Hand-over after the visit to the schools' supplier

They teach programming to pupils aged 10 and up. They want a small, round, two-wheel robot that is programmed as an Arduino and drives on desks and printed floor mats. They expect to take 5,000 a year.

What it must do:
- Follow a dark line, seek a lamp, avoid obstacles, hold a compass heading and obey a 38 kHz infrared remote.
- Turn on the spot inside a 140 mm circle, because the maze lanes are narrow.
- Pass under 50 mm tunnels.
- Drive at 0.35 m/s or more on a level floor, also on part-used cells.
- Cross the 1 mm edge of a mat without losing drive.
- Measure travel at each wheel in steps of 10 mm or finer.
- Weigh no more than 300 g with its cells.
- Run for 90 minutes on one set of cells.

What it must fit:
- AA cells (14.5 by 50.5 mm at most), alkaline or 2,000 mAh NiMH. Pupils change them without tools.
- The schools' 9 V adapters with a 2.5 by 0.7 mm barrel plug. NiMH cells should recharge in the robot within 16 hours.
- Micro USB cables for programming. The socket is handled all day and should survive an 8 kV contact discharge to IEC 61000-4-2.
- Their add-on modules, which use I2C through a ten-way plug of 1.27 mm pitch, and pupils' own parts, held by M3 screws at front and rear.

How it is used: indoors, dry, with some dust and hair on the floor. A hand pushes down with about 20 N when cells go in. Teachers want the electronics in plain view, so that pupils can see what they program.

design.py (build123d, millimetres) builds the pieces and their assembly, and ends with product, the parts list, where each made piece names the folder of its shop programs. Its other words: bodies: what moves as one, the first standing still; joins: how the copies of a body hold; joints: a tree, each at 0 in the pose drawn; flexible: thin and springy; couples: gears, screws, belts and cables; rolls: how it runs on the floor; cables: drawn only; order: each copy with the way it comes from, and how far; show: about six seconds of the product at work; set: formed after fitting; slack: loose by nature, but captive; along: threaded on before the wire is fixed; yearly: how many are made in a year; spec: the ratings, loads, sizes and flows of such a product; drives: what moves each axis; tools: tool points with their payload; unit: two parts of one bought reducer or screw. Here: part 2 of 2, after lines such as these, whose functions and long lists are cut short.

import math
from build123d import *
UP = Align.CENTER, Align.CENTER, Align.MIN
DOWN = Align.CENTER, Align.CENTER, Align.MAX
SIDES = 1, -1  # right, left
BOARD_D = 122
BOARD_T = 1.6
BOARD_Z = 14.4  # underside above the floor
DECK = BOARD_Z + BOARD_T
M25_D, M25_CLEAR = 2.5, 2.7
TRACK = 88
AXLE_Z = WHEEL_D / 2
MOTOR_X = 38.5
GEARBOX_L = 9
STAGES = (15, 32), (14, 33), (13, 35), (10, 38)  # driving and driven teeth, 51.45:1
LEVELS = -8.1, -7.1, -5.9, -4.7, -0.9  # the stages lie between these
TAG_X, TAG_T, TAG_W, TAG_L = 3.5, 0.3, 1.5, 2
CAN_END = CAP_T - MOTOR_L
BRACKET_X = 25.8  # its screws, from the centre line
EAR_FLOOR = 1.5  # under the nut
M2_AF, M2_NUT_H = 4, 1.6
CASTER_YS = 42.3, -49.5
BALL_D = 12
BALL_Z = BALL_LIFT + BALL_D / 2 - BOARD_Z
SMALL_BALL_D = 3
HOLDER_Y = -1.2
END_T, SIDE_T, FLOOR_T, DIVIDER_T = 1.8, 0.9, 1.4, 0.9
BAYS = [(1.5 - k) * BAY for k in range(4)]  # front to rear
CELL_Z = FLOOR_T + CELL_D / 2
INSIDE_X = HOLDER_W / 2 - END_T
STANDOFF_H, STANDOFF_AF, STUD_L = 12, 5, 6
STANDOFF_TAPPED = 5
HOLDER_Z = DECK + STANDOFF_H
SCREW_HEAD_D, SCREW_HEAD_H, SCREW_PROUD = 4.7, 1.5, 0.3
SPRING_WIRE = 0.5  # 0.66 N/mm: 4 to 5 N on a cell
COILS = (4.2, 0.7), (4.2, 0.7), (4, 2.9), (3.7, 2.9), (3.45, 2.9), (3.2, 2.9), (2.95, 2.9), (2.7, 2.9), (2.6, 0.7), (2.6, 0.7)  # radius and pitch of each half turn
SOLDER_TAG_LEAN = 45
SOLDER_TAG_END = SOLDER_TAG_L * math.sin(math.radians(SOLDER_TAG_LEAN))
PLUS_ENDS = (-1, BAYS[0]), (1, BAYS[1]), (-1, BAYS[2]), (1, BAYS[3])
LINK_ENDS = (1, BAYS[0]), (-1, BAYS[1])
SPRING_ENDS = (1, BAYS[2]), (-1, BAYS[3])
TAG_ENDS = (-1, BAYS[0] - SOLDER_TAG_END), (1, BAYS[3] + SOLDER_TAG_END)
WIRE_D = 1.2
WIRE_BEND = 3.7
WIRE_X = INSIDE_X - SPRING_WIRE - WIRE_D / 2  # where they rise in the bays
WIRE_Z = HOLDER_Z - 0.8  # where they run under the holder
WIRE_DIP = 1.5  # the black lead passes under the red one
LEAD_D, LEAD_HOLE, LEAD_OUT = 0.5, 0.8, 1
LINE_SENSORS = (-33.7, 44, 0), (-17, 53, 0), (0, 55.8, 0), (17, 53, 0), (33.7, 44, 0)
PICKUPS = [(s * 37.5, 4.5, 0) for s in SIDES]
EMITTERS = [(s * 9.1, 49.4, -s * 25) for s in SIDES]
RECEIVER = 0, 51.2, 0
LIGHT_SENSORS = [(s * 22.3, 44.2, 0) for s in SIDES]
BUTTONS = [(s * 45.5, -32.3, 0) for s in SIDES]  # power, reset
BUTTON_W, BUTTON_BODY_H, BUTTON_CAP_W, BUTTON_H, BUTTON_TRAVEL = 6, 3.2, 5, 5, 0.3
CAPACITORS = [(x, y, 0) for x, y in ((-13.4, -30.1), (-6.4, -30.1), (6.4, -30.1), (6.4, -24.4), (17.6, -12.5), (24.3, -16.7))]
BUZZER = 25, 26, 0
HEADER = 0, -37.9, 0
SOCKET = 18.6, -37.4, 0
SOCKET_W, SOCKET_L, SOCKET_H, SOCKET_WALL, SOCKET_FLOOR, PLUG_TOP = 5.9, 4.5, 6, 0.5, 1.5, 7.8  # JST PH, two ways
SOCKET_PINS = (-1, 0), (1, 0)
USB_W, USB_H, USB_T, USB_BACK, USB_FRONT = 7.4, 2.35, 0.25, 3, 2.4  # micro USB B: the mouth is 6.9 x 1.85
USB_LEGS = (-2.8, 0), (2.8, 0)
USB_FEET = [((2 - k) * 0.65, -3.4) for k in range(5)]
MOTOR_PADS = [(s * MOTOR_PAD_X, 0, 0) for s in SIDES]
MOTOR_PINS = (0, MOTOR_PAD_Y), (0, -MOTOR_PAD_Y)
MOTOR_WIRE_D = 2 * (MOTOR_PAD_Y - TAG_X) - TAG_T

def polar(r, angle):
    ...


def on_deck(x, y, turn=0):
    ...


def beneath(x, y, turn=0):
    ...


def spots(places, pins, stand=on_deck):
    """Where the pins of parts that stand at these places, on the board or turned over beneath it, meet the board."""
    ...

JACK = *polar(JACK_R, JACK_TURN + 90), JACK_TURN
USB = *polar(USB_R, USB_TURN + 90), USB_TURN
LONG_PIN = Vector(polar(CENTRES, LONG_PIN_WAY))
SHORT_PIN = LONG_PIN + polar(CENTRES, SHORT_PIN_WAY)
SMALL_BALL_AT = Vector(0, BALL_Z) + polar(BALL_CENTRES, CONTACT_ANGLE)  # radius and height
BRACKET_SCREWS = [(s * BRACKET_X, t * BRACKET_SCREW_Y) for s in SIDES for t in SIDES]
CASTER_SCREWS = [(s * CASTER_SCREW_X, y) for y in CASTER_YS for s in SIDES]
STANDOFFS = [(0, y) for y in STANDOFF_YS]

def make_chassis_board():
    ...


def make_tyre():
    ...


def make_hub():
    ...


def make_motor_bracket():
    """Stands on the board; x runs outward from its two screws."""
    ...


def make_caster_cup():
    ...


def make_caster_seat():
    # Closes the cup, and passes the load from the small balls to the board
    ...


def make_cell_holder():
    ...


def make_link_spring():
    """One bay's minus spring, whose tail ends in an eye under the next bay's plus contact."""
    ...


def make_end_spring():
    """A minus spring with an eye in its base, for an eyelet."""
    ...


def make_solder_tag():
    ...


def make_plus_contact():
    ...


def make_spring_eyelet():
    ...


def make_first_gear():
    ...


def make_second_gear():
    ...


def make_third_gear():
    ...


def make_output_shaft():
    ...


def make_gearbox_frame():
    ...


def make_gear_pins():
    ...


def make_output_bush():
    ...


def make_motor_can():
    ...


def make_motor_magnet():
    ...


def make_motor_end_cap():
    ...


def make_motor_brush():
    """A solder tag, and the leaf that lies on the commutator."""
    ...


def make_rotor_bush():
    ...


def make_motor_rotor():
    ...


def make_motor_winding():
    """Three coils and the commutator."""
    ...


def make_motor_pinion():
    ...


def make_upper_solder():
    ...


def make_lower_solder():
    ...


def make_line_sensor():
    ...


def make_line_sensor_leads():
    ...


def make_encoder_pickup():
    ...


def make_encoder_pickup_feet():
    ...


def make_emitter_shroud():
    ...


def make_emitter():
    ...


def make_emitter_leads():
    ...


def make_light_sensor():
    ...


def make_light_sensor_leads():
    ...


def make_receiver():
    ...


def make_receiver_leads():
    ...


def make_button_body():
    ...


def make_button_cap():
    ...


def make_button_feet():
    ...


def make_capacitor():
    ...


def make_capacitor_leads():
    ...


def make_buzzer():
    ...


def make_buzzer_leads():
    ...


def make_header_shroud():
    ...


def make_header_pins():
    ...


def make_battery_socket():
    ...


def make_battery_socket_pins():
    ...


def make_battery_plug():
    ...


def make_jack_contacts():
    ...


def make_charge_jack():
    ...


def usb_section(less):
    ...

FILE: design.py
def make_usb_shell():
    with BuildPart() as shell:
        with BuildSketch(Plane.XZ.offset(USB_BACK)):
            add(usb_section(0))
            add(usb_section(USB_T), mode=Mode.SUBTRACT)
        extrude(amount=-USB_BACK - USB_FRONT)
        with Locations(Location((0, USB_FRONT - 0.1, USB_H - USB_T / 2), (35, 0, 0))):  # flared lip
            Box(USB_W - 1.2, 0.7, USB_T, align=(Align.CENTER, Align.MIN, Align.CENTER))
        with Locations(*[(s * 2.2, 0, USB_H) for s in SIDES]):  # the plug's latches catch here
            Box(0.7, 1.2, 3 * USB_T, mode=Mode.SUBTRACT)
        with Locations(*[(x, y, USB_T / 2) for x, y in USB_LEGS]):
            Box(USB_T, 0.8, BOARD_T + USB_T, align=DOWN)
        with Locations(*USB_FEET):
            Box(USB_T, 0.9, 0.2, align=UP)
    return shell.part


def make_usb_insert():
    with BuildPart() as insert:
        with BuildSketch(Plane.XZ.offset(USB_BACK)):
            add(usb_section(USB_T))
        extrude(amount=-1.9)
        with Locations((0, -0.2, USB_H - 0.8)):
            Box(5, 3.6, 0.6)
    return insert.part


# Standard parts


def cross_recess(top, span):
    with BuildPart(mode=Mode.PRIVATE) as recess:
        with Locations((0, 0, top)):
            Cone(span / 8, span / 2, span / 2, align=DOWN)
        with BuildSketch(Plane.XY.offset(top)):
            Rectangle(2 * span, span / 4.5)
            Rectangle(span / 4.5, 2 * span)
        extrude(amount=-span, mode=Mode.INTERSECT)
    return recess.part


def pan_screw(d, length, head_d, head_h, point):
    with BuildPart() as screw:
        Cylinder(head_d / 2, head_h, align=UP)
        fillet(screw.edges().sort_by(Axis.Z)[-1], head_h / 2)
        Cylinder(d / 2, length, align=DOWN)
        chamfer(screw.edges().sort_by(Axis.Z)[0], point)
        add(cross_recess(head_h, d + 0.2), mode=Mode.SUBTRACT)
    return screw.part


def washer(bore, d, t, split=False):
    with BuildPart() as ring:
        Cylinder(d / 2, t, align=UP)
        Hole(bore / 2)
        if split:
            with Locations(Location((d / 2, 0, t / 2), (30, 0, 0))):
                Box(d, 0.2, 4 * t, mode=Mode.SUBTRACT)
    return ring.part


def hexagon(af, high):
    with BuildPart() as part:
        Cylinder(0.58 * af, high, align=UP)
        chamfer(part.edges().filter_by(GeomType.CIRCLE), 0.06 * af)
        with BuildSketch():
            RegularPolygon(af / 2, 6, major_radius=False)
        extrude(amount=high, mode=Mode.INTERSECT)
    return part.part


def nut(d, af, high):
    with BuildPart() as part:
        add(hexagon(af, high))
        Hole(d / 2)
    return part.part


BRACKET_SCREW_L = 6
M2_WASHER_T, M2_SPRING_T = 0.3, 0.5
M25_WASHER_T, M25_SPRING_T, M25_NUT_H = 0.5, 0.6, 2
HOLDER_SCREW_L = 6


def make_bracket_screw():
    """M2 pan head with its captive spring washer and plain washer; z = 0 is the plain washer's face."""
    with BuildPart() as screw:
        add(washer(1.9, 5, M2_WASHER_T))
        with Locations((0, 0, M2_WASHER_T)):
            add(washer(2.1, 4.2, M2_SPRING_T, split=True))
        with Locations((0, 0, M2_WASHER_T + M2_SPRING_T)):
            add(pan_screw(2, BRACKET_SCREW_L, 3.5, 1.3, 0.24))
    return screw.part


def make_bracket_nut():
    return nut(2, M2_AF, M2_NUT_H)


def make_caster_screw():
    return pan_screw(2, 6, 3.8, 1.6, 0.8)


def make_holder_screw():
    """ISO 7046 M2.5; z = 0 is the top of its head."""
    with BuildPart() as screw:
        with BuildSketch(Plane.XZ):
            rim = SCREW_HEAD_H - (SCREW_HEAD_D - 2.5) / 2
            Polygon((0, -HOLDER_SCREW_L), (1, -HOLDER_SCREW_L), (1.25, 0.25 - HOLDER_SCREW_L), (1.25, -SCREW_HEAD_H), (SCREW_HEAD_D / 2, -rim), (SCREW_HEAD_D / 2, 0), (0, 0), align=None)
        revolve(axis=Axis.Z)
        add(cross_recess(0, 2.8), mode=Mode.SUBTRACT)
    return screw.part


def make_standoff():
    with BuildPart() as standoff:
        add(hexagon(STANDOFF_AF, STANDOFF_H))
        Cylinder(1.25, STUD_L, align=DOWN)
        chamfer(standoff.edges().sort_by(Axis.Z)[0], 0.25)
        with Locations((0, 0, STANDOFF_H)):
            Hole(1.25, STANDOFF_TAPPED)
    return standoff.part


def make_standoff_washer():
    return washer(M25_CLEAR, 5, M25_WASHER_T)


def make_standoff_spring_washer():
    return washer(2.6, 5.1, M25_SPRING_T, split=True)


def make_standoff_nut():
    return nut(2.5, STANDOFF_AF, M25_NUT_H)


def ball(d):
    with BuildPart() as part:
        Sphere(d / 2)
    return part.part


def make_caster_ball():
    return ball(BALL_D)


def make_support_ball():
    return ball(SMALL_BALL_D)


def on_axle(side, x):
    """z points outward along the axle, y up."""
    return Plane((side * x, 0, AXLE_Z), x_dir=(0, side, 0), z_dir=(side, 0, 0)).location


def on_end_wall(end, y):
    """z points from the holder's end wall into the bay, x forward."""
    return Plane((end * INSIDE_X, HOLDER_Y + y, HOLDER_Z + CELL_Z), x_dir=(0, 1, 0), z_dir=(-end, 0, 0)).location


MOTORS = [on_axle(s, MOTOR_X) for s in SIDES]
WHEELS = [on_axle(s, TRACK / 2) for s in SIDES]
CASTERS = [Pos(0, y, BOARD_Z) for y in CASTER_YS]

if __name__ == "__main__":

    def copies(make, places):
        piece = make()
        return [place * piece for place in places]

    def decked(places):
        return [on_deck(*place) for place in places]

    def under(places):
        return [beneath(*place) for place in places]

    halves = [motor * Rot(0, 0, turn) for motor in MOTORS for turn in (0, 180)]
    wire = Pos(0, 0, SPRING_WIRE / 2)
    tags = on_end_wall(*PLUS_ENDS[0]) * Rot(0, 0, 180 + SOLDER_TAG_LEAN), on_end_wall(*PLUS_ENDS[3]) * Rot(0, 0, SOLDER_TAG_LEAN)
    assembly = Compound(children=[
        Pos(0, 0, BOARD_Z) * make_chassis_board(),  # Chassis board-1
        *copies(make_hub, WHEELS),  # Hub
        *copies(make_tyre, WHEELS),  # Tyre
        *copies(make_motor_bracket, [on_deck(s * BRACKET_X, 0, 90 - s * 90) for s in SIDES]),  # Motor bracket
        *copies(make_bracket_nut, [Pos(x, y, DECK + EAR_FLOOR) for x, y in BRACKET_SCREWS]),  # Bracket nut
        *copies(make_bracket_screw, under(BRACKET_SCREWS)),  # Bracket screw
        *copies(make_motor_can, MOTORS),  # Motor can
        *copies(make_motor_magnet, halves),  # Motor magnet
        *copies(make_motor_end_cap, MOTORS),  # Motor end cap
        *copies(make_motor_brush, halves),  # Motor brush
        *copies(make_rotor_bush, [motor * Pos(0, 0, z) for motor in MOTORS for z in (-GEARBOX_L, CAN_END)]),  # Rotor bush
        *copies(make_motor_rotor, MOTORS),  # Motor rotor
        *copies(make_motor_winding, MOTORS),  # Motor winding
        *copies(make_motor_pinion, MOTORS),  # Motor pinion
        *copies(make_gearbox_frame, MOTORS),  # Gearbox frame
        *copies(make_gear_pins, MOTORS),  # Gear pins
        *copies(make_first_gear, [motor * Pos(LONG_PIN) for motor in MOTORS]),  # First gear
        *copies(make_second_gear, [motor * Pos(SHORT_PIN) for motor in MOTORS]),  # Second gear
        *copies(make_third_gear, [motor * Pos(LONG_PIN) for motor in MOTORS]),  # Third gear
        *copies(make_output_bush, MOTORS),  # Output bush
        *copies(make_output_shaft, MOTORS),  # Output shaft
        *copies(make_caster_cup, CASTERS),  # Caster cup
        *copies(make_caster_seat, [caster * Rot(0, 0, 45) for caster in CASTERS]),  # Caster seat
        *copies(make_caster_ball, [caster * Pos(0, 0, BALL_Z) for caster in CASTERS]),  # Caster ball
        *copies(make_support_ball, [caster * Pos(*polar(SMALL_BALL_AT.X, 45 + 90 * k), SMALL_BALL_AT.Y) for caster in CASTERS for k in range(4)]),  # Support ball
        *copies(make_caster_screw, decked(CASTER_SCREWS)),  # Caster screw
        *copies(make_standoff, decked(STANDOFFS)),  # Standoff
        *copies(make_standoff_washer, under(STANDOFFS)),  # Standoff washer
        *copies(make_standoff_spring_washer, [place * Pos(0, 0, M25_WASHER_T) for place in under(STANDOFFS)]),  # Standoff spring washer
        *copies(make_standoff_nut, [place * Pos(0, 0, M25_WASHER_T + M25_SPRING_T) for place in under(STANDOFFS)]),  # Standoff nut
        Pos(0, HOLDER_Y, HOLDER_Z) * make_cell_holder(),  # Cell holder-1
        *copies(make_holder_screw, [Pos(x, y, HOLDER_Z + FLOOR_T + SCREW_PROUD) for x, y in STANDOFFS]),  # Holder screw
        *copies(make_link_spring, [on_end_wall(*at) * wire for at in LINK_ENDS]),  # Link spring
        *copies(make_end_spring, [on_end_wall(end, y) * wire * Rot(0, 0, end * 90) for end, y in SPRING_ENDS]),  # End spring
        *copies(make_solder_tag, tags),  # Solder tag
        *copies(make_plus_contact, [on_end_wall(*at) for at in PLUS_ENDS]),  # Plus contact
        *copies(make_spring_eyelet, [on_end_wall(*at) for at in SPRING_ENDS]),  # Spring eyelet
        *copies(make_line_sensor, under(LINE_SENSORS)),  # Line sensor
        *copies(make_line_sensor_leads, under(LINE_SENSORS)),  # Line sensor leads
        *copies(make_encoder_pickup, under(PICKUPS)),  # Encoder pickup
        *copies(make_encoder_pickup_feet, under(PICKUPS)),  # Encoder pickup feet
        *copies(make_emitter_shroud, decked(EMITTERS)),  # Emitter shroud
        *copies(make_emitter, decked(EMITTERS)),  # Emitter
        *copies(make_emitter_leads, decked(EMITTERS)),  # Emitter leads
        *copies(make_light_sensor, decked(LIGHT_SENSORS)),  # Light sensor
        *copies(make_light_sensor_leads, decked(LIGHT_SENSORS)),  # Light sensor leads
        on_deck(*RECEIVER) * make_receiver(),  # Receiver-1
        on_deck(*RECEIVER) * make_receiver_leads(),  # Receiver leads-1
        *copies(make_button_body, decked(BUTTONS)),  # Button body
        *copies(make_button_cap, decked(BUTTONS)),  # Button cap
        *copies(make_button_feet, decked(BUTTONS)),  # Button feet
        *copies(make_capacitor, decked(CAPACITORS)),  # Capacitor
        *copies(make_capacitor_leads, decked(CAPACITORS)),  # Capacitor leads
        on_deck(*BUZZER) * make_buzzer(),  # Buzzer-1
        on_deck(*BUZZER) * make_buzzer_leads(),  # Buzzer leads-1
        on_deck(*HEADER) * make_header_shroud(),  # Header shroud-1
        on_deck(*HEADER) * make_header_pins(),  # Header pins-1
        on_deck(*SOCKET) * make_battery_socket(),  # Battery socket-1
        on_deck(*SOCKET) * make_battery_socket_pins(),  # Battery socket pins-1
        on_deck(*SOCKET) * make_battery_plug(),  # Battery plug-1
        on_deck(*JACK) * make_charge_jack(),  # Charge jack-1
        on_deck(*JACK) * make_jack_contacts(),  # Jack contacts-1
        on_deck(*USB) * make_usb_shell(),  # USB shell-1
        on_deck(*USB) * make_usb_insert(),  # USB insert-1
        Pos(0, 0, DECK) * make_upper_solder(),  # Upper solder-1
        Pos(0, 0, BOARD_Z) * make_lower_solder(),  # Lower solder-1
    ])


def named(piece, count):
    return [f"{piece}-{k + 1}" for k in range(count)]


def moulded(folder, material, finish):
    return {"folder": folder, "material": material, "finish": finish}


def unit(name, parts):
    """The parts of one bought unit, each as (material, finish, grams)."""
    return {part: {"bought": name, "material": material, "finish": finish, "grams": grams} for part, (material, finish, grams) in parts.items()}


def thread(male, d, pitch, start, end):
    return {"male": male, "d": d, "pitch": pitch, "from": [0, 0, start], "to": [0, 0, end]}


def put(copies, way, travel):
    return {"put": copies, "from": way, "travel": travel}


def wire_through(d, finish, points):
    return {"d": d, "finish": finish, "through": [["chassis", list(at), list(way)] for at, way in points]}


def into_bay(end, y, top):
    """A wire's last points: outward under the holder, up through the floor, and onto its tag or spring."""
    y += HOLDER_Y
    return [((end * (WIRE_X - WIRE_BEND), y, WIRE_Z), (end, 0, 0)), ((end * WIRE_X, y, WIRE_Z + WIRE_BEND), ABOVE), ((end * WIRE_X, y, HOLDER_Z + CELL_Z - top), ABOVE)]


def out_of_plug(pin):
    x, y = SOCKET[0] + SOCKET_PINS[pin][0], SOCKET[1]
    return [((x, y, DECK + PLUG_TOP - 2), ABOVE), ((x, y, WIRE_Z - WIRE_BEND), ABOVE), ((x, y + WIRE_BEND, WIRE_Z), AHEAD)]


ABOVE, BELOW, AHEAD = (0, 0, 1), (0, 0, -1), (0, 1, 0)
HANDS = "right", "left"
GEARMOTOR = "micro metal gear motor N20, 6 V, 260 rpm, 0.36 A stalled, with its 51.45:1 spur gearbox"
MOTOR_SINGLES = ("Motor can", "Motor end cap", "Motor rotor", "Motor winding", "Motor pinion", "Gearbox frame", "Gear pins", "First gear", "Second gear", "Third gear", "Output bush", "Output shaft")
MOTOR_PAIRS = "Motor magnet", "Motor brush", "Rotor bush"
TRAIN = ("rotor", "Motor pinion", (0, 0)), ("first gear", "First gear", LONG_PIN), ("second gear", "Second gear", SHORT_PIN), ("third gear", "Third gear", LONG_PIN), ("wheel", "Output shaft", (0, 0))
SOLDERED = {  # in their order: how many, and the other parts of the unit. The line sensors are soldered while nothing stands over their pins
    "Encoder pickup feet": (2, "Encoder pickup"), "Header pins": (1, "Header shroud"), "USB shell": (1, "USB insert"), "Button feet": (2, "Button body", "Button cap"),
    "Line sensor leads": (5, "Line sensor"), "Upper solder": (1,),
    "Receiver leads": (1, "Receiver"), "Emitter leads": (2, "Emitter", "Emitter shroud"), "Light sensor leads": (2, "Light sensor"), "Buzzer leads": (1, "Buzzer"),
    "Jack contacts": (1, "Charge jack"), "Battery socket pins": (1, "Battery socket"), "Capacitor leads": (6, "Capacitor"), "Lower solder": (1,),
}
UNDERSIDE = "Encoder pickup feet", "Line sensor leads", "Lower solder"
TINNED = "copper", "tin"
SPRING_TOP = COILS[0][0] + SPRING_WIRE / 2
RED_Y, BLACK_Y, LINK_Y = (HOLDER_Y + y for y in (TAG_ENDS[1][1], SPRING_ENDS[0][1], TAG_ENDS[0][1]))
RED_X = SOCKET[0] + SOCKET_PINS[0][0]
BLACK_X = CAPACITORS[4][0] - WIRE_BEND
LINK_X = 2 * WIRE_BEND - WIRE_X

product = {
    "name": "Round two-wheel Arduino robot",
    "yearly": 5000,
    "pieces": {
        "Chassis board": {"folder": "chassis_board", "material": "FR4", "finish": "#17181b plastic"},
        "Hub": moulded("hub", "ABS", "#f1f0e4 plastic"),
        "Tyre": moulded("tyre", "rubber NR", "black rubber"),
        "Motor bracket": moulded("motor_bracket", "ABS", "#f1f0e4 plastic"),
        "Caster cup": moulded("caster_cup", "acetal (POM)", "#f1f0e4 plastic"),
        "Caster seat": moulded("caster_seat", "acetal (POM)", "#f1f0e4 plastic"),
        "Cell holder": moulded("cell_holder", "PP", "black plastic"),
        "Link spring": {"folder": "link_spring", "material": "spring steel", "finish": "nickel", "flexible": True},
        "End spring": {"folder": "end_spring", "material": "spring steel", "finish": "nickel", "flexible": True},
        "Solder tag": {"bought": "solder tag M2.5, straight, 10 long, 0.5 thick", "material": "brass, tinned", "finish": "tinned", "grams": 0.12},
        "Plus contact": {"bought": "contact eyelet 2.6 x 3, head 5.6, nickel-plated brass", "material": "brass", "finish": "nickel", "grams": 0.19, "set": True},
        "Spring eyelet": {"bought": "eyelet 2.6 x 3, head 4.4, nickel-plated brass", "material": "brass", "finish": "nickel", "grams": 0.15, "set": True},
        "Upper solder": {"bought": "solder wire SAC305, flux-cored, for 20 joints", "material": "tin", "finish": "tin", "grams": 0.1},
        "Lower solder": {"bought": "solder wire SAC305, flux-cored, for 34 joints", "material": "tin", "finish": "tin", "grams": 0.2},
        "Caster ball": {"bought": "BALL 12", "finish": "chrome"},
        "Support ball": {"bought": "BALL 3", "finish": "chrome"},
        "Caster screw": {"bought": "TAPPING 2x6", "finish": "nickel"},
        "Bracket nut": {"bought": "ISO4032 M2", "finish": "blackened steel"},
        "Bracket screw": {"bought": "pan head screw M2 x 6, cross recess, with captive spring washer and washer", "material": "steel", "finish": "nickel", "grams": 0.3,
                          "threads": [thread(True, 2, 0.4, 0, M2_WASHER_T + M2_SPRING_T - BRACKET_SCREW_L)]},
        "Holder screw": {"bought": "countersunk screw ISO 7046 M2.5 x 6, cross recess, with a nylon locking patch", "material": "steel", "finish": "nickel", "grams": 0.3,
                         "threads": [thread(True, 2.5, 0.45, -SCREW_HEAD_H, -HOLDER_SCREW_L)]},
        "Standoff": {"bought": "male-female hexagon standoff M2.5 x 12 + 6, 5 across flats, nickel-plated brass", "material": "brass", "finish": "nickel", "grams": 2.24,
                     "threads": [thread(True, 2.5, 0.45, -0.7, -STUD_L), thread(False, 2.5, 0.45, STANDOFF_H, STANDOFF_H - STANDOFF_TAPPED)]},
        "Standoff washer": {"bought": "small washer M2.5, ISO 7092, 2.7 x 5 x 0.5", "material": "steel", "finish": "nickel", "grams": 0.05},
        "Standoff spring washer": {"bought": "spring lock washer M2.5, DIN 127 B, 2.6 x 5.1 x 0.6", "material": "steel", "finish": "nickel", "grams": 0.07},
        "Standoff nut": {"bought": "ISO4032 M2.5", "finish": "nickel"},
        **unit(GEARMOTOR, {
            "Motor can": ("steel", "zinc steel", 1.8), "Motor magnet": ("ferrite", "dark grey paint", 0.58), "Motor end cap": ("pa6", "black plastic", 0.2),
            "Motor brush": ("phosphor bronze", "brass", 0.02), "Rotor bush": ("sintered bronze", "bronze", 0.05), "Motor rotor": ("steel", "steel", 1.1),
            "Motor winding": ("copper", "copper", 0.7), "Motor pinion": ("brass", "brass", 0.03), "Gearbox frame": ("brass", "brass", 2.5), "Gear pins": ("steel", "steel", 0.06),
            "First gear": ("brass", "brass", 0.16), "Second gear": ("steel", "steel", 0.19), "Third gear": ("steel", "steel", 0.2),
            "Output bush": ("sintered bronze", "bronze", 0.05), "Output shaft": ("steel", "steel", 1.1)}),
        **unit("reflective line sensor RPR-220, 940 nm", {"Line sensor": ("pc", "black plastic", 0.3), "Line sensor leads": (*TINNED, 0.02)}),
        **unit("reflective sensor ITR8307, surface mount", {"Encoder pickup": ("epoxy", "black plastic", 0.03), "Encoder pickup feet": (*TINNED, 0.005)}),
        **unit("infrared LED 3 mm, 940 nm, 20 mA, in a right-angle shroud", {"Emitter shroud": ("pa6", "black plastic", 0.18), "Emitter": ("epoxy", "clear", 0.04), "Emitter leads": (*TINNED, 0.02)}),
        **unit("photodiode 5 mm, clear", {"Light sensor": ("epoxy", "clear", 0.2), "Light sensor leads": (*TINNED, 0.02)}),
        **unit("infrared receiver TSOP38238, 38 kHz, 5 V", {"Receiver": ("epoxy", "black plastic", 0.25), "Receiver leads": (*TINNED, 0.02)}),
        **unit("tactile switch 6 x 6 x 5, surface mount, square cap, 1.6 N", {"Button body": ("pa6", "black plastic", 0.15), "Button cap": ("pom", "#2a2c2e plastic", 0.07), "Button feet": (*TINNED, 0.01)}),
        **unit("electrolytic capacitor 100 uF 16 V, 5 x 11", {"Capacitor": ("aluminium", "#10141c plastic", 0.4), "Capacitor leads": (*TINNED, 0.01)}),
        **unit("magnetic buzzer 9 x 5.5, 5 V", {"Buzzer": ("pbt", "black plastic", 0.8), "Buzzer leads": (*TINNED, 0.01)}),
        **unit("box header 2 x 5, 1.27 pitch, surface mount", {"Header shroud": ("pa6", "black plastic", 0.25), "Header pins": ("brass", "gold", 0.1)}),
        **unit("socket JST B2B-PH-K, 2 A", {"Battery socket": ("pa6", "#f4f3e8 plastic", 0.09), "Battery socket pins": (*TINNED, 0.03)}),
        **unit("plug JST PHR-2 with crimp contacts, 2 A", {"Battery plug": ("pa6", "#f4f3e8 plastic", 0.15)}),
        **unit("DC barrel socket 2.5 x 0.7, for boards, 12 V 1 A", {"Charge jack": ("pbt", "black plastic", 0.4), "Jack contacts": ("brass", "nickel", 0.06)}),
        **unit("micro USB B socket, surface mount with two legs", {"USB shell": ("stainless steel", "nickel", 0.2), "USB insert": ("pbt", "black plastic", 0.05)}),
    },
    "bodies": {
        "chassis": ["Chassis board-1"],
        **{f"{hand} wheel": [f"{piece}-{k + 1}" for piece in ("Output shaft", "Hub", "Tyre")] for k, hand in enumerate(HANDS)},
        **{f"{hand} rotor": [f"{piece}-{k + 1}" for piece in ("Motor rotor", "Motor winding", "Motor pinion")] for k, hand in enumerate(HANDS)},
        **{f"{hand} {name}": [f"{piece}-{k + 1}"] for k, hand in enumerate(HANDS) for name, piece, _ in TRAIN[1:-1]},
        "front ball": ["Caster ball-1"], "rear ball": ["Caster ball-2"],
        "power button": ["Button cap-1"], "reset button": ["Button cap-2"],
    },
    "joins": [
        *[[copy, "Chassis board-1", "solder"] for piece, (count, *_) in SOLDERED.items() for copy in named(piece, count)],
        *[[f"Hub-{k}", f"Output shaft-{k}", "press"] for k in (1, 2)],
        *[[f"Tyre-{k}", f"Hub-{k}", "press"] for k in (1, 2)],  # stretched into the hub's channel
        *[[copy, "Cell holder-1", "stake"] for copy in named("Plus contact", 4) + named("Spring eyelet", 2)],
        ["Battery plug-1", "Battery socket-1", "press"],  # held by its contacts and two detents, and pulled off by hand
        ["Buzzer leads-1", "Buzzer-1", "press"],  # they come potted in the bought buzzer
    ],
    "joints": [
        *[{"name": f"{hand} {name}", "type": "hinge", "on": "chassis", "moves": f"{hand} {name}", "at": list((motor * Pos(at) * Pos(0, 0, LEVELS[2] * (name != "wheel"))).position), "axis": [-1, 0, 0]}
          for hand, motor in zip(HANDS, MOTORS) for name, _, at in TRAIN[::-1]],
        *[{"name": name, "type": "ball", "on": "chassis", "moves": name, "at": [0, y, BOARD_Z + BALL_Z], "axis": [1, 0, 0], "slack": True} for name, y in zip(("front ball", "rear ball"), CASTER_YS)],
        *[{"name": name, "type": "slide", "on": "chassis", "moves": name, "at": [x, y, DECK + BUTTON_H], "axis": BELOW, "range": [0, BUTTON_TRAVEL]} for name, (x, y, _) in zip(("power button", "reset button"), BUTTONS)],
    ],
    "couples": [
        {"follows": f"{hand} {TRAIN[n][0]}", "drive": f"{hand} {TRAIN[n + 1][0]}", "ratio": -STAGES[n][1] / STAGES[n][0], "between": [f"{TRAIN[n][1]}-{k + 1}", f"{TRAIN[n + 1][1]}-{k + 1}"], "unit": True}
        for k, hand in enumerate(HANDS) for n in (3, 2, 1, 0)
    ],
    "drives": [{"joint": f"{hand} wheel", "by": [f"Motor can-{k + 1}", f"Motor rotor-{k + 1}"], "rated": 0.012, "peak": 0.049, "speed": 1560} for k, hand in enumerate(HANDS)],
    "rolls": {"along": AHEAD, "wheels": [[f"{hand} wheel", f"Tyre-{k + 1}"] for k, hand in enumerate(HANDS)]},
    "tools": [{"on": "Cell holder-1", "at": [0, HOLDER_Y, HOLDER_Z + CELL_Z], "payload_kg": 0.115}],  # four cells

    # Rails: VBAT, 4.5 to 6 V from four AA cells in series, by the red and black leads (26 AWG, 2 A) to BT1, the 1.1 A fuse F1 and Q5, which blocks reversed cells.
    #   VSW, the same behind Q1, which the power button toggles softly through U5; 0.72 A with both motors stalled. The button cuts both drives.
    #   +5V, 0.23 A at most, from VSW by the step-up converter U20 (5.6 V) and the regulator U6, or from USB by D1. +3V3, 2 mA, from U7.
    #   Charging: from 9 V at the jack U8 gives NiMH cells 0.2 A through Q5 and F1, and nothing above 5.9 V. Q6 shuts it off unless the cells are in the right way.
    #   The diode behind Q6 blocks an adapter of the wrong polarity.
    # USB: the array U21, just behind the socket J3, clamps both data lines and VBUS against static discharge
    # Motors: right by U2 and J5, left by U3 and J6 (DRV8838, 1.7 A), each through two tinned wires to its brush tags. There are no brakes.
    # Encoder pickups, trimmed by RV1 and RV2, reach INT2 and INT3 through U18 and U19; line sensors, light sensors and keys the analogue inputs; the compass I2C. All by tracks.
    "cables": [
        wire_through(WIRE_D, "red pvc", [*out_of_plug(0), ((RED_X, RED_Y - WIRE_BEND, WIRE_Z), AHEAD), ((RED_X + WIRE_BEND, RED_Y, WIRE_Z), (1, 0, 0)), *into_bay(*TAG_ENDS[1], SOLDER_TAG_END - 0.5)]),
        wire_through(WIRE_D, "black pvc", [
            *out_of_plug(1), ((SOCKET[0] + SOCKET_PINS[1][0], SOCKET[1] + 2.5 * WIRE_BEND, WIRE_Z - WIRE_DIP), AHEAD), ((BLACK_X, BLACK_Y - 2.5 * WIRE_BEND, WIRE_Z - WIRE_DIP), AHEAD),
            ((BLACK_X, BLACK_Y - WIRE_BEND, WIRE_Z), AHEAD), ((BLACK_X + WIRE_BEND, BLACK_Y, WIRE_Z), (1, 0, 0)), *into_bay(*SPRING_ENDS[0], SPRING_TOP)]),
        wire_through(WIRE_D, "black pvc", [  # joins the rear bay to the front one
            *[(at, [-v for v in way]) for at, way in into_bay(*SPRING_ENDS[1], SPRING_TOP)[::-1]],
            ((LINK_X, HOLDER_Y + BAYS[3] + WIRE_BEND, WIRE_Z), AHEAD), ((LINK_X, LINK_Y - WIRE_BEND, WIRE_Z), AHEAD), *into_bay(*TAG_ENDS[0], SOLDER_TAG_END - 0.5)]),
        *[wire_through(MOTOR_WIRE_D, "tin", [((x, y, BOARD_Z - LEAD_OUT), ABOVE), ((x, y, AXLE_Z + TAG_W / 4), ABOVE)]) for x, y in spots(MOTOR_PADS, MOTOR_PINS)],
    ],
    "order": [  # the motors' wires are soldered after the brackets, the holder's before it is screwed down
        {"put": ["Chassis board-1"]},
        *[put([f"{part}-{k + 1}" for part in (piece, *others)], BELOW if piece in UNDERSIDE else ABOVE, 12) for piece, (count, *others) in SOLDERED.items() for k in range(count)],
        *[put([f"{part}-{k}" for part in MOTOR_SINGLES] + [f"{part}-{2 * k - n}" for part in MOTOR_PAIRS for n in (0, 1)], ABOVE, 20) for k in (1, 2)],
        put(named("Motor bracket", 2), ABOVE, 20),
        put(named("Bracket nut", 4), ABOVE, 15),
        put(named("Bracket screw", 4), BELOW, 12),
        *[step for k in (1, 2) for step in (
            {"group": f"caster {k}", "steps": [
                {"put": [f"Caster cup-{k}"]}, put([f"Caster ball-{k}"], ABOVE, 16), put(named("Support ball", 4 * k)[-4:], ABOVE, 8), put([f"Caster seat-{k}"], ABOVE, 5)]},
            put([f"@caster {k}"], BELOW, 15))],
        put(named("Caster screw", 4), ABOVE, 15),
        put(named("Standoff", 2), ABOVE, 20),
        *[put(named(piece, 2), BELOW, 10) for piece in ("Standoff washer", "Standoff spring washer", "Standoff nut")],
        *[step for k, side in enumerate(SIDES) for step in (  # the encoders' trimmers are set with the wheels on, before the holder covers them
            {"group": f"wheel {k + 1}", "steps": [{"put": [f"Hub-{k + 1}"]}, put([f"Tyre-{k + 1}"], (side, 0, 0), 20)]},
            put([f"@wheel {k + 1}"], (side, 0, 0), 25))],
        {"group": "holder", "steps": [
            {"put": ["Cell holder-1"]},
            *[put(named(piece, 2), ABOVE, 16) for piece in ("Link spring", "End spring", "Solder tag")],
            *[{"put": [copy], "path": [[-end * 14, 0, 0], [0, 0, 16]]} for copy, (end, _) in zip(named("Plus contact", 4) + named("Spring eyelet", 2), PLUS_ENDS + SPRING_ENDS)]]},
        put(["@holder"], ABOVE, 20),
        *[{"put": [copy], "from": ABOVE, "travel": 20} for copy in named("Holder screw", 2)],
        put(["Battery plug-1"], ABOVE, 10),
    ],
    "show": [
        {"move": {"power button": BUTTON_TRAVEL}, "seconds": 0.3},
        {"move": {"power button": 0}, "light": True, "seconds": 0.3},
        {"move": {"roll": 160}, "seconds": 2},
        {"move": {"roll": -60}, "seconds": 2},
        {"move": {"roll": 0}, "seconds": 1.2},
    ],
    "spec": {
        "size": [109, BOARD_D, 44],
        "grams": 145,
        "volts": 6,
        "watts": 2.6,  # both motors at their rated load, and the logic
    },
}
